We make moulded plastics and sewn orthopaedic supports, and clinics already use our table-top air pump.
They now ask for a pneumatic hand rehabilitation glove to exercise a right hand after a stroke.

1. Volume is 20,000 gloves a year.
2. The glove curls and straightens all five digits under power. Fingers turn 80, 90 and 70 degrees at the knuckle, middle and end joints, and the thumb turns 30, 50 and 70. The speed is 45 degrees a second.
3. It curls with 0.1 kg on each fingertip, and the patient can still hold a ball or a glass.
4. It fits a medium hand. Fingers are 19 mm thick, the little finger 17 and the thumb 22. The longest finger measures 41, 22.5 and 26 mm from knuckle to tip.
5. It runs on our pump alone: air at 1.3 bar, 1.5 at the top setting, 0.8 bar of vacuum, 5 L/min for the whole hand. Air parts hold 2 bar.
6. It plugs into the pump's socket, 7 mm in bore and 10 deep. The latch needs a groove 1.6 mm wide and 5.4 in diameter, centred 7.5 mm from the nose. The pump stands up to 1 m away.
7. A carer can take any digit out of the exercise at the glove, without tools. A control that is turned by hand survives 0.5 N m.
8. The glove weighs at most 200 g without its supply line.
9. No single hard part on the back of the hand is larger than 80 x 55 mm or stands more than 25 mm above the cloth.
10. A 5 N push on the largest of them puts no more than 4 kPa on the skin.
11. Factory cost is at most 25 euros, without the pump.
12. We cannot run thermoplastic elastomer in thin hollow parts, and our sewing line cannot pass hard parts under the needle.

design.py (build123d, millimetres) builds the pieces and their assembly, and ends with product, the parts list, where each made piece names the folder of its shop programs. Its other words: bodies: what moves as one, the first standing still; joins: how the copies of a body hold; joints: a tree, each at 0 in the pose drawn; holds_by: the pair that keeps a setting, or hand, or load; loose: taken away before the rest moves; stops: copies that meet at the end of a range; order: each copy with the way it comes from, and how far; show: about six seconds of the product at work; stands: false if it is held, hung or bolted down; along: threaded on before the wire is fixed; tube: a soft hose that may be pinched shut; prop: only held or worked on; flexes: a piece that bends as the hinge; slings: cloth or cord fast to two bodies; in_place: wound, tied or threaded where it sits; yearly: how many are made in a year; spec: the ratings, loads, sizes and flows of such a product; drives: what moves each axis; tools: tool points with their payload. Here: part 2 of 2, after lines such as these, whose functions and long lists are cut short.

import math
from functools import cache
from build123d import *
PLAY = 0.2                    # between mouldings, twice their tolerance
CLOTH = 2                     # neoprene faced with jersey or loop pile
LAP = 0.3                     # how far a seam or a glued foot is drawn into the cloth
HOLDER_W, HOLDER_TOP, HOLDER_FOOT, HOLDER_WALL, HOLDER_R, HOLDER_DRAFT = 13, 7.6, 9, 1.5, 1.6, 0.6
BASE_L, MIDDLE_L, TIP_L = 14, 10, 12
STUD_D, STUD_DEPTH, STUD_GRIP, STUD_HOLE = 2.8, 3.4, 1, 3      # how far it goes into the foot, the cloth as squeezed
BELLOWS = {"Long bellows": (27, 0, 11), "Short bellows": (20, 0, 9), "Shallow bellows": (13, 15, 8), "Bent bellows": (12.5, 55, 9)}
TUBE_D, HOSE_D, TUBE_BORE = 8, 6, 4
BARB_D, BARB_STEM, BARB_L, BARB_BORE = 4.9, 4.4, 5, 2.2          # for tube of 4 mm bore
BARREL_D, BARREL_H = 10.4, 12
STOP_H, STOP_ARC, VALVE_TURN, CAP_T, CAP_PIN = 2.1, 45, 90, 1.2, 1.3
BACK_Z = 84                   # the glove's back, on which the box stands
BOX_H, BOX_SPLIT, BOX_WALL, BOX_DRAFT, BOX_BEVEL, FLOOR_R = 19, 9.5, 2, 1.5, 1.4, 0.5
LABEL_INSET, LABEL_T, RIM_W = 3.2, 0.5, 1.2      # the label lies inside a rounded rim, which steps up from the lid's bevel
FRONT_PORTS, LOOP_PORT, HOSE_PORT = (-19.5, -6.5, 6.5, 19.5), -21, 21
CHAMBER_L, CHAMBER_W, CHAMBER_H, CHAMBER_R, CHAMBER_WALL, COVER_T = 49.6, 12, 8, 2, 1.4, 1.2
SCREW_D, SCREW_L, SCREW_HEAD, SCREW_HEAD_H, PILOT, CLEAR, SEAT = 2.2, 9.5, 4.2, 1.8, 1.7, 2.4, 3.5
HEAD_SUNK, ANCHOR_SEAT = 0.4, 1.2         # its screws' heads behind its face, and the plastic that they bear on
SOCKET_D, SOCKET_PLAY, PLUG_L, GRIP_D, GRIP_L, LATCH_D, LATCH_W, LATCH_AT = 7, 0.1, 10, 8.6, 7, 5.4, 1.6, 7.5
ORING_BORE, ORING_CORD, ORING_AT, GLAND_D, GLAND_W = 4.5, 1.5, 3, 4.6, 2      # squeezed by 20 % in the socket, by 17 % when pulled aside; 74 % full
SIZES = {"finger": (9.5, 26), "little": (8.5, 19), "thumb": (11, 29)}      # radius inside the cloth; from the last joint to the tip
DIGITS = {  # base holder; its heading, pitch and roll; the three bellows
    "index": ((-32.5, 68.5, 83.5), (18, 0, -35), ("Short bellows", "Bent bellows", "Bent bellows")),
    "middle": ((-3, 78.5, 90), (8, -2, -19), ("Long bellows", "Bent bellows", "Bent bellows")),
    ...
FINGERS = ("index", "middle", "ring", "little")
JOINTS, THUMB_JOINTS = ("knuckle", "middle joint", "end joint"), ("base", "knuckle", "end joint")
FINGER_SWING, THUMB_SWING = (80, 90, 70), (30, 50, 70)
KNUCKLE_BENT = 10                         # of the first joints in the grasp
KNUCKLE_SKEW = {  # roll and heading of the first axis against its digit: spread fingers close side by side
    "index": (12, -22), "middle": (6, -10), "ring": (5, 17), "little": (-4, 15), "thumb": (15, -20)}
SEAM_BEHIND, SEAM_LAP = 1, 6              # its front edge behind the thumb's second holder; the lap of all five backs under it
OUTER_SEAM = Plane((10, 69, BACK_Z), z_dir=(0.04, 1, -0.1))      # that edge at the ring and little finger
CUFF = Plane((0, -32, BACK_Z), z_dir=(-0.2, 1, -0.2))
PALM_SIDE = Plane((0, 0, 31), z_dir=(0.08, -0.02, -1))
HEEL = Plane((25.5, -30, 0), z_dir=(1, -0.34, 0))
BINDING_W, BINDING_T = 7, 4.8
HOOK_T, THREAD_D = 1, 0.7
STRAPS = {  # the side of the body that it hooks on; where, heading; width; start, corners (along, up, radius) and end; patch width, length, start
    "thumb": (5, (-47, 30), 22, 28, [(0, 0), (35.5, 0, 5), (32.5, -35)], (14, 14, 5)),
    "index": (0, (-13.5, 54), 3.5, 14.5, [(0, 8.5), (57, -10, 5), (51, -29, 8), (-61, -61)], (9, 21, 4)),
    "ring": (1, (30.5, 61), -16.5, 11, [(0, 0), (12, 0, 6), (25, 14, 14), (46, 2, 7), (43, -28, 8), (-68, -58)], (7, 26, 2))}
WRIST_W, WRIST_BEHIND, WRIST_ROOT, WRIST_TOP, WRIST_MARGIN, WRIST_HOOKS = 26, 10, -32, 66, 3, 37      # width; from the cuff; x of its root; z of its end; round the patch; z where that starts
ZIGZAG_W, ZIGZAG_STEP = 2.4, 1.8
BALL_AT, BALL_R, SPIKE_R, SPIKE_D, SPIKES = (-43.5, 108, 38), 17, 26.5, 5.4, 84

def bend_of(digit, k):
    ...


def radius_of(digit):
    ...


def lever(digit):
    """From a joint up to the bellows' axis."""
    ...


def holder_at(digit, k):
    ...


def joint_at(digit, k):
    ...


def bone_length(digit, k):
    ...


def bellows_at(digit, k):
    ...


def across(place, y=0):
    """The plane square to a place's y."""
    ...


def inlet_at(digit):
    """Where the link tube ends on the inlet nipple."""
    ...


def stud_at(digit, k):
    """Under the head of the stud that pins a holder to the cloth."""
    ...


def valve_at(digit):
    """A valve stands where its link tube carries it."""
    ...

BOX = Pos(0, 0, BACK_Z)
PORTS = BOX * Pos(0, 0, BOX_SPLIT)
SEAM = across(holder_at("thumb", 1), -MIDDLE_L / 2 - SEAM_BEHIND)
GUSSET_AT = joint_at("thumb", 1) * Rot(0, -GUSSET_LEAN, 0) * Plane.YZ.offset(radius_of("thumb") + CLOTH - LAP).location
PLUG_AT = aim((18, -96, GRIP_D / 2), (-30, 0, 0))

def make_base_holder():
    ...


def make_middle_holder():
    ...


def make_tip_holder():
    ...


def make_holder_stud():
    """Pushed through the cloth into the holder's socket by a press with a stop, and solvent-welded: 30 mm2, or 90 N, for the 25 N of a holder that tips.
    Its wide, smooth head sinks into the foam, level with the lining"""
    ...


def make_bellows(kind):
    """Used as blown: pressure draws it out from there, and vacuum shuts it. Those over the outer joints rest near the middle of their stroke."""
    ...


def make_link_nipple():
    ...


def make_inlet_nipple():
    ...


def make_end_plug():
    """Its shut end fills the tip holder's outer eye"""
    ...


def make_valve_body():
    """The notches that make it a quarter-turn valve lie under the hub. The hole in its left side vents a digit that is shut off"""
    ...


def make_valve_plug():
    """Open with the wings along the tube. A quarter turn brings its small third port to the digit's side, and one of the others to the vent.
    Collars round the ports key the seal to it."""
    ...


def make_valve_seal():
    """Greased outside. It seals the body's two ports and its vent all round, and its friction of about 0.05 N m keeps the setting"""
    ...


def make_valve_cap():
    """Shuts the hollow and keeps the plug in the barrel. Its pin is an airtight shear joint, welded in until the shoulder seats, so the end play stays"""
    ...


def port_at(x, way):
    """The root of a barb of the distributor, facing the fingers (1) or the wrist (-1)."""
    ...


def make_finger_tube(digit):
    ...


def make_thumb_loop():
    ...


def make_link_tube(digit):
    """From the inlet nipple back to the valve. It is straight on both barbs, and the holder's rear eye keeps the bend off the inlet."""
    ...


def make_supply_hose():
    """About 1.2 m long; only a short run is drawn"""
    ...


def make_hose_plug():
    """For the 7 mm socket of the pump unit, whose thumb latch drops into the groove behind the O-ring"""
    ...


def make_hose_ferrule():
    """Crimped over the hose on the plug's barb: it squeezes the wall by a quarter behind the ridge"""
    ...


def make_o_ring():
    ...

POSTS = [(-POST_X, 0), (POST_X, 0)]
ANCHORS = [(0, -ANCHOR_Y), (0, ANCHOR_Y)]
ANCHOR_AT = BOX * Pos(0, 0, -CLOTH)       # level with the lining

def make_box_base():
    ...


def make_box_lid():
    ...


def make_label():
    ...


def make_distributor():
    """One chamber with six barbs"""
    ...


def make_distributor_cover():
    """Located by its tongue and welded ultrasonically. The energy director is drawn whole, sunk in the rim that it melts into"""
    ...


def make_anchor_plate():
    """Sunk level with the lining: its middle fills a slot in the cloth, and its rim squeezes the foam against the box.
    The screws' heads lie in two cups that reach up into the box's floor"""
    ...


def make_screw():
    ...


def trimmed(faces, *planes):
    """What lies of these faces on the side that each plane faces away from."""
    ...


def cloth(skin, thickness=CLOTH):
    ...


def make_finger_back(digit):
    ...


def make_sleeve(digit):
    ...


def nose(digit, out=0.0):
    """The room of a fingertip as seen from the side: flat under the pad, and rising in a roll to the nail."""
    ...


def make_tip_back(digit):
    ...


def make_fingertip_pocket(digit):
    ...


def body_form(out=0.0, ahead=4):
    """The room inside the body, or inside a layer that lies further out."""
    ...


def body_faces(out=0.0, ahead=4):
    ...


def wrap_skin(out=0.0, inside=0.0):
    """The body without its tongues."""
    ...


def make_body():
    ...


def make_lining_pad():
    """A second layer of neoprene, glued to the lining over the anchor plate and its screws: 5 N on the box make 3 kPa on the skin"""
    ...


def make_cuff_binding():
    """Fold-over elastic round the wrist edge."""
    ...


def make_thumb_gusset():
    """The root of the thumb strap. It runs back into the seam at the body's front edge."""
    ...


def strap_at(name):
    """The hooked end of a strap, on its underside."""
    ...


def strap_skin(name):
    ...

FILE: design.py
def wrist_skin(out, inside, start):
    """A band beside the cuff, from a plane under the wrist to its rounded end on the edge of the hand."""
    width = WRIST_W - 2 * inside
    middle = CUFF.offset(WRIST_BEHIND + WRIST_W / 2)
    end = middle.intersect(HEEL).intersect(Plane.XY.offset(WRIST_TOP - inside))
    with BuildPart() as band:
        with BuildSketch(Plane(end, x_dir=CUFF.z_dir, z_dir=CUFF.z_dir.cross(Vector(0, 0, 1)))):
            RectangleRounded(width, BACK_Z, 0.3 * width, align=(Align.CENTER, Align.MAX))
        extrude(amount=BACK_Z, both=True)
    return trimmed((Shell(body_faces(out)) & band.part).faces(), start)


def wrist_strap_skin():
    return wrist_skin(CLOTH - 0.05, 0, Plane(PALM_SIDE.origin + (WRIST_ROOT, 0, 0), z_dir=(-1, 0, 1)))


def wrist_patch_skin():
    return wrist_skin(CLOTH - HOOK_T / 2, WRIST_MARGIN, Plane(HEEL.origin + (0, 0, WRIST_HOOKS), z_dir=(-1, 0.3, -1)))


def make_wrist_strap():
    return cloth(wrist_strap_skin())


def make_wrist_hook_patch():
    return cloth(wrist_patch_skin(), HOOK_T)


def make_strap(name):
    return cloth(strap_skin(name))


def patch_outline(name, out=0.0):
    width, length, start = STRAPS[name][5]
    with BuildPart() as outline:
        with BuildSketch(Plane.XY.offset(-5 * CLOTH)):
            with Locations((0, start + length / 2)):
                RectangleRounded(width + 2 * out, length + 2 * out, 1.5 + out)
        extrude(amount=BACK_Z)
    return outline.part


def patch_skin(name):
    """The part of a strap's underside that its hook tape covers."""
    return Shell([-face for face in (strap_skin(name) & patch_outline(name)).faces()])


def make_hook_patch(name):
    """Hook tape under the end of a strap; it grips the body's loop pile"""
    return cloth(patch_skin(name), HOOK_T)


def make_box_stitch(name):
    """Round the patch, on the strap's outer face."""
    skin, width = patch_skin(name), STRAPS[name][5][0]
    outer = [e for e in cloth(skin, -CLOTH).edges() if skin.distance_to(e @ 0.5) > CLOTH - LAP]
    path = Wire([e for e in outer if e.bounding_box().size.X < width - LAP])
    with BuildPart() as stitch:
        with BuildSketch(Plane(path @ 0, z_dir=path % 0)):
            Circle(THREAD_D / 2)
        sweep(path=path)
    return stitch.part


def stitch_line(seams, inside):
    """On the body's outer face, so far inside the edge that these planes cut."""
    edges = wrap_skin(CLOTH, inside).edges()
    return Wire([e for e in edges if any(abs(seam.to_local_coords(e @ 0.5).Z + inside) < 0.01 for seam in seams)])


def make_zigzag(seams, inside):
    lines = stitch_line(seams, inside), stitch_line(seams, inside + ZIGZAG_W)
    count = round(lines[0].length / ZIGZAG_STEP)
    rows = [[line @ (n / count) for n in range(1, count)][::1 if (line @ 0).X < (line @ 1).X else -1] for line in lines]
    with BuildPart() as thread:
        with BuildLine() as path:
            FilletPolyline([rows[n % 2][n] for n in range(count - 1)], radius=0.6 * THREAD_D)
        with BuildSketch(Plane(path.wire() @ 0, z_dir=path.wire() % 0)):
            Circle(THREAD_D / 2)
        sweep()
    return thread.part


# ---------------------------------------------------------------- props: the wearer's hand and the ball

def make_phalanx(digit, k):
    r = radius_of(digit)
    length = bone_length(digit, k) - r * (k == 2)
    with BuildPart() as bone:
        with BuildSketch():
            with BuildLine():
                Polyline((0, length + r), (0, 0), (r, 0), (r, length))
                RadiusArc((0, length + r), (r, length), r)
            make_face()
        revolve(axis=Axis.Y)
        Sphere(r + 0.05, rotation=(90, 0, 0), mode=Mode.SUBTRACT)
        if k == 2:
            add(nose(digit, -0.05), mode=Mode.INTERSECT)
    return bone.part


def oval(y, x, z, a, b, roll):
    """A section of the limb: y, centre x and z, half width, half height, roll."""
    return Wire.make_ellipse(a, b, Plane((x, y, z), x_dir=(1, 0, 0), z_dir=(0, -1, 0)).rotated((0, -roll, 0)))


FOREARM = [(-112, -2, 60, 38, 32, 25), (-80, -2, 58.5, 35, 30, 25)]
PALM = [(-60, -5, 56, 46, 38, 0), (-20, -5, 56, 48, 35, 0), (5, -6, 57, 52, 30, 0), (30, -2, 60, 50, 24, 0), (55, 9, 63, 45, 17, 0), (74, 13, 65, 42, 12, -2), (90, 13, 65, 35, 7, -3)]
THENAR, CLEFT_AT, CLEFT_R = (-22, -6, 54), (-44, 42, 58), 25


def make_forearm():
    """It ends in the section of the cuff."""
    sections = []
    for rim in [*[oval(*row) for row in FOREARM], body_form().faces().sort_by(Axis.Y)[0].outer_wire()]:
        middle, points = Face(rim).center(), rim.positions([n / 720 for n in range(720)])
        spokes = [Vector(1, 0, 0).rotate(Axis.Y, turn) for turn in range(0, 360, 15)]
        round_it = [max(points, key=lambda p: Vector(p.X - middle.X, 0, p.Z - middle.Z).normalized().dot(spoke)) for spoke in spokes]
        sections.append(Face(Wire(Edge.make_spline(round_it, periodic=True, parameters=list(range(len(spokes) + 1))))))
    with BuildPart() as forearm:
        loft(sections)
    return forearm.part


def make_palm():
    """It fills the body, whose back rides on the lining pad."""
    sections = [Face(oval(*row)) for row in PALM]
    with BuildPart() as palm:
        loft(sections)
        add(body_form(-0.1, 35), mode=Mode.INTERSECT)
        add(Pos(0, -1, -CLOTH) * body_form(0, 37), mode=Mode.INTERSECT)
        for digit in FINGERS:
            width = 2 * (radius_of(digit) + CLOTH) + LAP
            with BuildSketch(across(joint_at(digit, 0), 20)):
                with Locations((0, -5)):
                    RectangleRounded(width, width, 5)
            extrude(amount=-57, mode=Mode.SUBTRACT)
        with BuildSketch(SEAM.offset(-SEAM_LAP - 1)):      # the cleft between thumb and index finger
            with Locations(tuple(SEAM.to_local_coords(Vector(CLEFT_AT)))[:2]):
                Circle(CLEFT_R)
        extrude(amount=BACK_Z, mode=Mode.SUBTRACT)
        for digit in DIGITS:
            with BuildSketch(across(joint_at(digit, 0))):
                Circle(radius_of(digit) + LAP)
            extrude(amount=bone_length(digit, 0), mode=Mode.SUBTRACT)
        for digit in DIGITS:
            place = joint_at(digit, 0)
            with Locations(Plane(place.position, z_dir=Vector(THENAR) - place.position) if digit == "thumb" else across(place).reverse()):
                Sphere(radius_of(digit))
                Cone(radius_of(digit) - 0.1, radius_of(digit) / 2, 34 if digit == "thumb" else 20, align=(Align.CENTER, Align.CENTER, Align.MIN))
    return palm.part


BALL = Pos(BALL_AT)


def make_ball():
    """Spikes lie evenly on a spiral; those under the digits are pressed in."""
    links = [(joint_at(d, k), bone_length(d, k), radius_of(d) + CLOTH) for d in ("index", "thumb") for k in range(3)] + [(holder_at("thumb", 3), TIP_L / 2, HOLDER_FOOT)]
    bones = [(Edge.make_line(place.position, (place * Pos(0, length, 0)).position), r) for place, length, r in links]
    with BuildPart() as spike:
        with BuildSketch(Plane.XZ):
            with BuildLine():
                Polyline((0, SPIKE_R), (0, BALL_R - 1), (SPIKE_D / 2, BALL_R - 1), (1.3, SPIKE_R - 1.2))
                RadiusArc((0, SPIKE_R), (1.3, SPIKE_R - 1.2), 1.3)
            make_face()
        revolve(axis=Axis.Z)
    turns = [Rot(0, 0, 137.5 * n) * Rot(0, math.degrees(math.acos(2 * n / (SPIKES - 1) - 1)), 0) for n in (0, *range(2, SPIKES - 2), SPIKES - 1)]
    places = [[t * Pos(0, 0, -sunk) for sunk in (0, 2, 4, 6) if min(b.distance_to((BALL * t * Pos(0, 0, SPIKE_R - sunk)).position) - r for b, r in bones) > 1] for t in turns]
    with BuildPart() as ball:
        Sphere(BALL_R)
        with Locations([free[0] for free in places if free]):
            add(spike.part)
    return ball.part


def uses(kind):
    return [(d, k) for d in DIGITS for k in range(3) if DIGITS[d][2][k] == kind]


if __name__ == "__main__":
    bellows = {kind: make_bellows(kind) for kind in BELLOWS}
    base_holder, middle_holder, tip_holder = make_base_holder(), make_middle_holder(), make_tip_holder()
    inlet_nipple, link_nipple, end_plug = make_inlet_nipple(), make_link_nipple(), make_end_plug()
    valve_body, valve_plug, valve_seal, valve_cap = make_valve_body(), make_valve_plug(), make_valve_seal(), make_valve_cap()
    tip_back, pocket, screw, holder_stud = make_tip_back("index"), make_fingertip_pocket("index"), make_screw(), make_holder_stud()
    sleeve = make_sleeve("middle")

    def phalanx(digit, k):
        return joint_at(digit, k) * make_phalanx(digit, k)

    assembly = Compound(children=[
        Location() * make_body(),  # Body-1
        Location() * make_cuff_binding(),  # Cuff binding-1
        Location() * make_zigzag([SEAM, OUTER_SEAM], THREAD_D / 2),  # Seam stitch-1
        Location() * make_zigzag([CUFF.reverse()], BINDING_W - 1),  # Cuff stitch-1
        strap_at("thumb") * make_strap("thumb"),  # Thumb strap-1
        strap_at("index") * make_strap("index"),  # Index strap-1
        strap_at("ring") * make_strap("ring"),  # Ring strap-1
        Location() * make_wrist_strap(),  # Wrist strap-1
        strap_at("thumb") * Pos(0, 0, LAP) * make_hook_patch("thumb"),  # Thumb hook patch-1
        strap_at("index") * Pos(0, 0, LAP) * make_hook_patch("index"),  # Index hook patch-1
        strap_at("ring") * Pos(0, 0, LAP) * make_hook_patch("ring"),  # Ring hook patch-1
        Location() * make_wrist_hook_patch(),  # Wrist hook patch-1
        strap_at("thumb") * make_box_stitch("thumb"),  # Thumb box stitch-1
        strap_at("index") * make_box_stitch("index"),  # Index box stitch-1
        strap_at("ring") * make_box_stitch("ring"),  # Ring box stitch-1
        joint_at("index", 0) * make_finger_back("index"),  # Index back-1
        joint_at("middle", 0) * make_finger_back("middle"),  # Middle back-1
        joint_at("ring", 0) * make_finger_back("ring"),  # Ring back-1
        joint_at("little", 0) * make_finger_back("little"),  # Little back-1
        joint_at("thumb", 0) * make_finger_back("thumb"),  # Thumb back-1
        joint_at("thumb", 1) * make_sleeve("thumb"),  # Thumb sleeve-1
        GUSSET_AT * make_thumb_gusset(),  # Thumb gusset-1
        *[joint_at(d, 1) * sleeve for d in FINGERS[:3]],  # Sleeve
        joint_at("little", 1) * make_sleeve("little"),  # Little sleeve-1
        *[joint_at(d, 2) * tip_back for d in FINGERS[:3]],  # Tip back
        joint_at("little", 2) * make_tip_back("little"),  # Little tip back-1
        joint_at("thumb", 2) * make_tip_back("thumb"),  # Thumb tip back-1
        *[joint_at(d, 2) * pocket for d in FINGERS[:3]],  # Fingertip pocket
        joint_at("little", 2) * make_fingertip_pocket("little"),  # Little fingertip pocket-1
        joint_at("thumb", 2) * make_fingertip_pocket("thumb"),  # Thumb fingertip pocket-1
        *[stud_at(d, k) * holder_stud for d in DIGITS for k in range(4)],  # Holder stud
        *[holder_at(d, 0) * base_holder for d in DIGITS],  # Base holder
        *[holder_at(d, k) * middle_holder for d in DIGITS for k in (1, 2)],  # Middle holder
        *[holder_at(d, 3) * tip_holder for d in DIGITS],  # Tip holder
        *[bellows_at(d, k) * bellows["Long bellows"] for d, k in uses("Long bellows")],  # Long bellows
        *[bellows_at(d, k) * bellows["Short bellows"] for d, k in uses("Short bellows")],  # Short bellows
        *[bellows_at(d, k) * bellows["Shallow bellows"] for d, k in uses("Shallow bellows")],  # Shallow bellows
        *[bellows_at(d, k) * bellows["Bent bellows"] for d, k in uses("Bent bellows")],  # Bent bellows
        *[holder_at(d, 0) * inlet_nipple for d in DIGITS],  # Inlet nipple
        *[holder_at(d, k) * link_nipple for d in DIGITS for k in (1, 2)],  # Link nipple
        *[holder_at(d, 3) * Rot(0, 0, 180) * end_plug for d in DIGITS],  # End plug
        *[valve_at(d) * valve_body for d in DIGITS],  # Valve body
        *[valve_at(d) * valve_plug for d in DIGITS],  # Valve plug
        *[valve_at(d) * valve_seal for d in DIGITS],  # Valve seal
        *[valve_at(d) * Pos(0, 0, -BARREL_H / 2 - PLAY) * valve_cap for d in DIGITS],  # Valve cap
        inlet_at("index") * make_link_tube("index"),  # Index link tube-1
        inlet_at("middle") * make_link_tube("middle"),  # Middle link tube-1
        inlet_at("ring") * make_link_tube("ring"),  # Ring link tube-1
        inlet_at("little") * make_link_tube("little"),  # Little link tube-1
        inlet_at("thumb") * make_link_tube("thumb"),  # Thumb link tube-1
        port_at(FRONT_PORTS[0], 1) * make_finger_tube("index"),  # Index tube-1
        port_at(FRONT_PORTS[1], 1) * make_finger_tube("middle"),  # Middle tube-1
        port_at(FRONT_PORTS[2], 1) * make_finger_tube("ring"),  # Ring tube-1
        port_at(FRONT_PORTS[3], 1) * make_finger_tube("little"),  # Little tube-1
        port_at(LOOP_PORT, -1) * make_thumb_loop(),  # Thumb tube-1
        port_at(HOSE_PORT, -1) * make_supply_hose(),  # Supply hose-1
        PLUG_AT * make_hose_plug(),  # Hose plug-1
        PLUG_AT * make_hose_ferrule(),  # Hose ferrule-1
        PLUG_AT * Pos(0, ORING_AT - GRIP_L - PLUG_L, 0) * Rot(90, 0, 0) * make_o_ring(),  # O-ring-1
        BOX * make_box_base(),  # Box base-1
        BOX * make_box_lid(),  # Box lid-1
        BOX * Pos(0, 0, BOX_H - LABEL_T) * make_label(),  # Label-1
        PORTS * make_distributor(),  # Distributor-1
        PORTS * Pos(0, 0, CHAMBER_H / 2) * make_distributor_cover(),  # Distributor cover-1
        ANCHOR_AT * make_anchor_plate(),  # Anchor plate-1
        Location() * make_lining_pad(),  # Lining pad-1
        *[PORTS * Pos(x, y, -SEAT) * Rot(180, 0, 0) * screw for x, y in POSTS],  # Screw
        *[ANCHOR_AT * Pos(x, y, HEAD_SUNK + SCREW_HEAD_H) * Rot(180, 0, 0) * screw for x, y in ANCHORS],  # Screw
        Location() * make_forearm(),  # Forearm-1
        Location() * make_palm(),  # Palm-1
        phalanx("thumb", 0),  # Thumb first phalanx-1
        *[phalanx(d, 0) for d in ("middle", "ring")],  # Long first phalanx
        phalanx("index", 0),  # Short first phalanx-1
        phalanx("little", 0),  # Little first phalanx-1
        phalanx("thumb", 1),  # Thumb second phalanx-1
        *[phalanx(d, 1) for d in FINGERS[:3]],  # Second phalanx
        phalanx("little", 1),  # Little second phalanx-1
        *[phalanx(d, 2) for d in FINGERS[:3]],  # End phalanx
        phalanx("little", 2),  # Little end phalanx-1
        phalanx("thumb", 2),  # Thumb end phalanx-1
        BALL * make_ball(),  # Spiked ball-1
    ])


# ---------------------------------------------------------------- the product

def of(piece, digit, k=None):
    """The name of a digit's copy of a piece; with k, of the first or second of its pair."""
    n = list(DIGITS).index(digit)
    return f"{piece}-{n + 1 if k is None else 2 * n + k}"


def own(digit, piece):
    return f"{digit.title()} {piece}-1"


def sized(digit, piece):
    """Middle and ring finger share their pieces."""
    return {"index": f"Short {piece}-1", "middle": f"Long {piece}-1", "ring": f"Long {piece}-2"}.get(digit, own(digit, piece))


def at_tip(digit, piece):
    """Thumb and little finger have outer links of their own size."""
    return own(digit, piece) if digit in SIZES else of(piece.capitalize(), digit)


def stud_of(digit, k):
    return f"Holder stud-{4 * list(DIGITS).index(digit) + k + 1}"


def bellows_of(digit, k):
    kind = DIGITS[digit][2][k]
    return f"{kind}-{uses(kind).index((digit, k)) + 1}"


def holders_of(digit):
    return [of("Base holder", digit), of("Middle holder", digit, 1), of("Middle holder", digit, 2), of("Tip holder", digit)]


def nipples_of(digit):
    return [of("Inlet nipple", digit), of("Link nipple", digit, 1), of("Link nipple", digit, 2), of("End plug", digit)]


def cloths_of(digit):
    return [own(digit, "back"), at_tip(digit, "sleeve"), at_tip(digit, "tip back"), at_tip(digit, "fingertip pocket")]


def bones_of(digit):
    return [sized(digit, "first phalanx"), at_tip(digit, "second phalanx"), at_tip(digit, "end phalanx")]


def link(digit, k):
    return f"{digit} link {k}" if k else "hand"


def joint_name(digit, k):
    return f"{digit} {(THUMB_JOINTS if digit == 'thumb' else JOINTS)[k]}"


def swing(digit, k):
    """From straight to fully curled, measured from the grasp."""
    drawn = bend_of(digit, k) or KNUCKLE_BENT
    return [-drawn, (THUMB_SWING if digit == "thumb" else FINGER_SWING)[k] - drawn]


def skew(digit, k):
    """Turns a digit's cross axis into that of this joint."""
    roll, heading = (0, 0) if k else KNUCKLE_SKEW[digit]
    return Rot(0, 0, heading) * Rot(0, roll, 0)


def torque(digit, k, bar):
    """In N m about the joint's axis, against a blocked, half-bent joint: what its bellows gives, less what the cloth takes."""
    blocked = BLOCKED[DIGITS[digit][2][k]][bar == TOP_BAR] * lever(digit) / lever("middle")
    return round(blocked * way(skew(digit, k), (1, 0, 0))[0] - CLOTH_DRAG, 3)


def spot(place, at=(0, 0, 0)):
    return [round(v, 3) for v in (place * Pos(at)).position]


def way(place, along):
    return [round(v, 4) for v in (place * Pos(along)).position - place.position]


def put(copies, place, along, travel=30):
    return {"put": [copies] if isinstance(copies, str) else copies, "from": way(place, along), "travel": travel}


def made(name, material, finish, **more):
    return {name: {"folder": name.lower().replace(" ", "_"), "material": material, "finish": finish, **more}}


def chain_steps(digit):
    """From the knuckle to the tip. Each nipple is bonded into one neck in the open, and the holder is slid over both up to the last fold.
    A fork through the window then holds a link nipple by its groove, and the next bellows, pinched shut, is slipped on dry.
    Adhesive is wicked into that joint through the window, and into the eyes, and the chain is leak-tested."""
    holders, nipples = holders_of(digit), nipples_of(digit)
    steps = [{"put": [bellows_of(digit, 0)]}, *[put(copy, holder_at(digit, 0), BACKWARD) for copy in (nipples[0], holders[0])]]
    for k in (1, 2, 3):
        steps += [put(copy, holder_at(digit, k), FORWARD) for copy in (nipples[k], holders[k], *([bellows_of(digit, k)] if k < 3 else []))]
    return steps


def sewing_steps(digit):
    """The tabs are stitched with the three cuts lying flat; then the sleeve is closed and the pocket sewn on."""
    back, sleeve, tip_back, pocket = cloths_of(digit)
    return [put(back, joint_at(digit, 0), (0, 1, -0.2), 15), {"put": [sleeve], "in_place": "wound"},
            put(tip_back, joint_at(digit, 2), (0, 1, -0.2), 15), put(pocket, joint_at(digit, 2), (0, 1, -1), 15)]


def pinning_steps(digit):
    """The chain goes on the finished glove. Its studs are pressed in from inside, on a horn that is shaped like the digit."""
    return [put(f"@{digit} chain", holder_at(digit, 0), (0, 1, 0.7)), *[put(stud_of(digit, k), holder_at(digit, k), DOWN, 2 * STUD_DEPTH) for k in range(4)],
            put(own(digit, "link tube"), holder_at(digit, 0), BACKWARD, 8), put(f"@{digit} valve", valve_at(digit), BACKWARD, 6)]


def donning_steps(digit):
    """The wearer's digit slides in along its cloth, tip first."""
    return [{"put": [bone], "along": under} for bone, under in zip(bones_of(digit), cloths_of(digit))][::-1]


def valve_steps(digit):
    return [{"put": [of("Valve plug", digit)]}, *[put(of(piece, digit), valve_at(digit), DOWN) for piece in ("Valve seal", "Valve body", "Valve cap")]]


def curl(digits, degrees):
    """All joints of these digits so far beyond the grasp, or as far back as they go."""
    return {joint_name(d, k): max(degrees, swing(d, k)[0]) for d in digits for k in range(3)}


FORWARD, BACKWARD, UP, DOWN = (0, 1, 0), (0, -1, 0), (0, 0, 1), (0, 0, -1)
BALL_WAY, BALL_AWAY = (-1, 0.2, 0), 70
BLACK_CLOTH, ORANGE_CLOTH, THREAD = "#141416 fabric", "#ff9d14 fabric", "#e07f0a fabric"
HOOKED = (*STRAPS, "wrist")
ZIGZAGS = ["Seam stitch-1", "Cuff stitch-1"]
DUMMY = {"bought": "jointed dummy hand, standing for the wearer's", "prop": True, "material": "foam", "finish": "#f2d8c2 plastic"}
TUBING = {"bought": f"silicone tube {TUBE_D} x {TUBE_BORE}, 65 Shore A, cut to length", "material": "silicone", "finish": "black rubber", "tube": TUBE_D}
SEWING = {"bought": "polyester sewing thread", "material": "fabric", "finish": THREAD}

WORK_BAR, TOP_BAR, PROOF_BAR = 1.3, 1.5, 2.0
# A bellows has 104 mm2: 13.5 N at the working pressure, 15.6 N at the pump's top setting, 8.3 N under vacuum.
BLOCKED = {  # N m that it then gives at those two pressures, after its own spring, with E = 25 MPa
    "Long bellows": (0.138, 0.16), "Short bellows": (0.154, 0.184), "Shallow bellows": (0.158, 0.189), "Bent bellows": (0.239, 0.274)}
CLOTH_DRAG = 0.03             # N m to stretch the neoprene over a half-bent joint: 3.5 N on a lever of 8 mm

# Supply: air only, +1.3 bar (+1.5 at its top setting) and -0.8 bar at 5 L/min, from the pump unit, a cabinet of its own that is left out.
# It holds the pump, reversing valves, vent, pressure sensor, boards and stop key; the glove has no wire.
# Hose plug > supply hose > distributor > tube > hand valve > link tube > the digit's three bellows in series.
product = {
    "name": "Pneumatic hand rehabilitation glove",
    "yearly": 20000,
    "pieces": {
        **made("Body", "fabric", BLACK_CLOTH), **made("Wrist strap", "fabric", BLACK_CLOTH), **made("Lining pad", "fabric", BLACK_CLOTH),
        **{k: v for name in ("Thumb strap", "Index strap", "Ring strap", *[f"{d.title()} back" for d in DIGITS], "Thumb gusset", "Thumb sleeve", "Sleeve", "Little sleeve",
                             "Tip back", "Little tip back", "Thumb tip back", "Fingertip pocket", "Little fingertip pocket", "Thumb fingertip pocket")
           for k, v in made(name, "fabric", ORANGE_CLOTH).items()},
        **{k: v for name in HOOKED for k, v in made(f"{name.title()} hook patch", "fabric", BLACK_CLOTH).items()},
        "Cuff binding": {"bought": "fold-over elastic binding 16 mm", "material": "fabric", "finish": "#202024 fabric"},
        "Seam stitch": SEWING, "Cuff stitch": {**SEWING, "finish": "#2c2c30 fabric"}, **{f"{name.title()} box stitch": SEWING for name in STRAPS},
        **{k: v for kind in BELLOWS for k, v in made(kind, "PVC", "#222326 plastic", flexible=True).items()},      # the soft grade, 90 Shore A with a polymeric plasticiser
        **{k: v for name in ("Base holder", "Middle holder", "Tip holder", "Holder stud", "Inlet nipple", "Link nipple", "End plug", "Box base", "Box lid", "Distributor", "Distributor cover", "Anchor plate")
           for k, v in made(name, "ABS", "black plastic").items()},
        **made("Valve body", "acetal (POM)", "white plastic"), **made("Valve plug", "PP", "white plastic"),
        **made("Valve cap", "PP", "white plastic"), **made("Valve seal", "silicone", "white rubber"),
        **made("Label", "PET", "#17181c plastic"), **made("Hose plug", "acetal (POM)", "white plastic"),
        **{f"{d.title()} {piece}": TUBING for d in DIGITS for piece in ("tube", "link tube")},
        "Supply hose": {**TUBING, "bought": f"polyurethane tube {HOSE_D} x {TUBE_BORE}, 85 Shore A, for pressure and vacuum, cut to length", "material": "TPU", "tube": HOSE_D},
        "O-ring": {"bought": f"ORING {ORING_BORE}x{ORING_CORD}", "material": "rubber NBR"},
        "Hose ferrule": {"bought": f"crimp ferrule for {HOSE_D} mm hose, {BARB_L} long", "material": "stainless steel 304", "finish": "stainless steel"},
        "Screw": {"bought": f"TAPPING {SCREW_D}x{SCREW_L}"},
        "Forearm": {**DUMMY, "bought": "dummy forearm, standing for the wearer's"}, "Palm": DUMMY, "End phalanx": DUMMY,
        **{f"{size} first phalanx": DUMMY for size in ("Thumb", "Long", "Short", "Little")}, "Second phalanx": DUMMY,
        **{f"{size} {rank} phalanx": DUMMY for size in ("Thumb", "Little") for rank in ("second", "end")},
        "Spiked ball": {"bought": "spiked massage ball 53 mm", "prop": True, "material": "TPE", "finish": "#1fa8e8 plastic", "grams": 25},
    },
    "bodies": {      # a bellows, and the cloth under it, reach across a joint; each is listed with one of its two links
        "hand": ["Body-1"],
        **{link(d, k + 1): [bones_of(d)[k], holders_of(d)[k + 1], nipples_of(d)[k + 1], stud_of(d, k + 1), cloths_of(d)[k], bellows_of(d, k + 1) if k < 2 else cloths_of(d)[3]]
           for d in DIGITS for k in range(3)},
        **{f"{d} valve plug": [of("Valve plug", d), of("Valve seal", d), of("Valve cap", d)] for d in DIGITS},
        "ball": ["Spiked ball-1"],
    },
    "joins": [
        # The two edges of each sleeve are butt-sewn on the palm side; of all seams, only the zigzags and box stitches have their thread drawn
        *[["Body-1", copy, "sew"] for copy in ("Cuff binding-1", "Wrist strap-1", "Index strap-1", "Ring strap-1", *ZIGZAGS, *[own(d, "back") for d in DIGITS])],
        *[[own(name, "strap"), own(name, "hook patch"), "sew"] for name in HOOKED],
        *[[own(name, "strap"), own(name, "box stitch"), "sew"] for name in STRAPS],
        *[["Thumb gusset-1", under, "sew"] for under in ("Thumb strap-1", "Body-1", *cloths_of("thumb")[:2])],
        *[[*cloths_of(d)[k:k + 2], "sew"] for d in DIGITS for k in range(3)],
        *[[holder, under, "glue"] for d in DIGITS for holder, under in zip(holders_of(d), ("Body-1" if d == "thumb" else own(d, "back"), *cloths_of(d)))],
        *[[stud_of(d, k), holder, "glue"] for d in DIGITS for k, holder in enumerate(holders_of(d))],
        *[[bellows_of(d, k), nipple, "glue"] for d in DIGITS for k in range(3) for nipple in nipples_of(d)[k:k + 2]],
        *[[holder, bellows_of(d, k), "glue"] for d in DIGITS for k in range(3) for holder in holders_of(d)[k:k + 2]],
        # "press" is a tube that is stretched over a barb
        *[[own(d, piece), end, "press"] for d in DIGITS for piece, far in (("tube", "Distributor-1"), ("link tube", of("Inlet nipple", d))) for end in (far, of("Valve body", d))],
        *[[of("End plug", d), of("Tip holder", d), "glue"] for d in DIGITS],
        *[[of("Valve cap", d), of("Valve plug", d), "weld"] for d in DIGITS],
        ["Supply hose-1", "Distributor-1", "press"], ["Supply hose-1", "Hose plug-1", "press"], ["Hose ferrule-1", "Supply hose-1", "crimp"],
        *[[half, end, "clamp"] for half in ("Box base-1", "Box lid-1") for end in ("Supply hose-1", *[own(d, "tube") for d in DIGITS])],
        ["Distributor cover-1", "Distributor-1", "weld"], ["Label-1", "Box lid-1", "glue"], ["Lining pad-1", "Body-1", "glue"],
    ],

    "joints": [      # the wearer's joints, as plain hinges; in a fist the thumb ends its stroke on the index finger
        *[{"name": joint_name(d, k), "type": "hinge", "on": link(d, k), "moves": link(d, k + 1), "at": spot(joint_at(d, k)), "axis": way(joint_at(d, k) * skew(d, k), (-1, 0, 0)),
           "range": swing(d, k), "flexes": bellows_of(d, k)} for d in DIGITS for k in range(3)],
        *[{"name": f"{d} valve", "type": "hinge", "on": "hand", "moves": f"{d} valve plug", "at": spot(valve_at(d)), "axis": way(valve_at(d), UP),
           "range": [0, VALVE_TURN], "holds_by": [of("Valve seal", d), of("Valve body", d)]} for d in DIGITS],
        {"name": "ball", "type": "slide", "on": "hand", "moves": "ball", "at": spot(BALL), "axis": BALL_WAY, "range": [0, BALL_AWAY], "loose": True},
    ],
    "stops": [{"joint": f"{d} valve", "at": at, "between": [of("Valve plug", d), of("Valve body", d)]} for d in DIGITS for at in (0, VALVE_TURN)],
    # Ratings are for curling against a joint that is blocked at 45 degrees. A straight joint gets 0.3 N m, and a free knuckle curls to about 70 degrees.
    "drives": [{"joint": joint_name(d, k), "by": [bellows_of(d, k), nipples_of(d)[k + 1]], "rated": torque(d, k, WORK_BAR),
                "peak": torque(d, k, TOP_BAR), "speed": 45} for d in DIGITS for k in range(3)],
    "tools": [{"on": cloths_of(d)[3], "at": spot(joint_at(d, 2), (0, bone_length(d, 2) - radius_of(d), -radius_of(d))), "payload_kg": 0.1} for d in DIGITS],
    "slings": [
        *[[own(d, "back"), "hand", link(d, 1)] for d in DIGITS],
        *[[at_tip(d, "sleeve"), link(d, 1), link(d, 3)] for d in DIGITS],      # by its two tabs
        ["Thumb gusset-1", "hand", link("thumb", 2)],
    ],
    "order": [      # the glove is sewn before anything stiff goes on, and the hand is slipped in last
        {"group": "air tree", "steps": [
            {"put": ["Distributor-1"]}, put("Distributor cover-1", BOX, UP),
            put([own(d, "tube") for d in FINGERS], BOX, FORWARD), put(["Thumb tube-1", "Supply hose-1"], BOX, BACKWARD),
            put("Hose ferrule-1", PLUG_AT, BACKWARD), put("Hose plug-1", PLUG_AT, BACKWARD), put("O-ring-1", PLUG_AT, BACKWARD)]},
        {"group": "box", "steps": [
            {"put": ["Box base-1"]}, put("@air tree", BOX, UP, 100), put("Box lid-1", BOX, UP), put(["Screw-1", "Screw-2"], BOX, DOWN), put("Label-1", BOX, UP)]},
        *[{"group": f"{d} chain", "steps": chain_steps(d)} for d in DIGITS],
        *[{"group": f"{d} valve", "steps": valve_steps(d)} for d in DIGITS],
        *[{"group": f"{name} strap", "steps": [{"put": [own(name, "strap")]}, put(own(name, "hook patch"), strap_at(name), DOWN),
                                               {"put": [own(name, "box stitch")], "in_place": "threaded"}]} for name in STRAPS],
        {"group": "wrist strap", "steps": [{"put": ["Wrist strap-1"]}, put("Wrist hook patch-1", BOX, (-1, 0.3, 0.5), 10)]},
        {"put": ["Body-1"]}, put("Cuff binding-1", BOX, BACKWARD), *[step for d in DIGITS for step in sewing_steps(d)],
        put("Thumb gusset-1", GUSSET_AT, (1, 0, 0.3), 10), {"put": ZIGZAGS, "in_place": "threaded"},
        put("@thumb strap", strap_at("thumb"), UP, 40), *[{"put": [f"@{name} strap"], "in_place": "wound"} for name in HOOKED[1:]],
        *[step for d in DIGITS for step in pinning_steps(d)], {"put": ["@box"], "path": [[0, -6, 0], [0, -6, 100]]},
        put("Anchor plate-1", BOX, DOWN, 10), put(["Screw-3", "Screw-4"], BOX, DOWN, 70), put("Lining pad-1", BOX, DOWN, 10),
        *[step for d in DIGITS for step in donning_steps(d)], {"put": ["Palm-1"], "along": "Body-1"}, put("Forearm-1", BOX, BACKWARD, 50),
        put("Spiked ball-1", BOX, BALL_WAY, BALL_AWAY),
    ],
    "show": [
        {"move": curl(DIGITS, -90), "seconds": 1.5}, {"move": curl(DIGITS, 0), "seconds": 1.5},
        {"move": {"index valve": VALVE_TURN, "thumb valve": VALVE_TURN}, "seconds": 0.6},
        {"move": curl(FINGERS[1:], -90), "seconds": 1.5}, {"move": curl(FINGERS[1:], 10), "seconds": 1.7},
        {"move": {**curl(FINGERS[1:], 0), "index valve": 0, "thumb valve": 0}, "seconds": 0.6},
    ],
    "stands": False,
    "spec": {
        "grams": 150,
        "loads": [{"in": "Distributor-1", "bar": PROOF_BAR}, {"joint": "index valve", "newton_metres": 0.5}],      # fingers force the wings against the stops, past the stem
        "flows": [{"of": "air", "bar": WORK_BAR, "in": spot(PLUG_AT, (0, 1 - GRIP_L - PLUG_L, 0)), "out": spot(holder_at(d, 3), (0, -TIP_L / 2 - 3, 0)),
                   "open": {f"{d} valve": 0}, "shut": {f"{d} valve": VALVE_TURN}, "bore": 2} for d in DIGITS],
    },
}
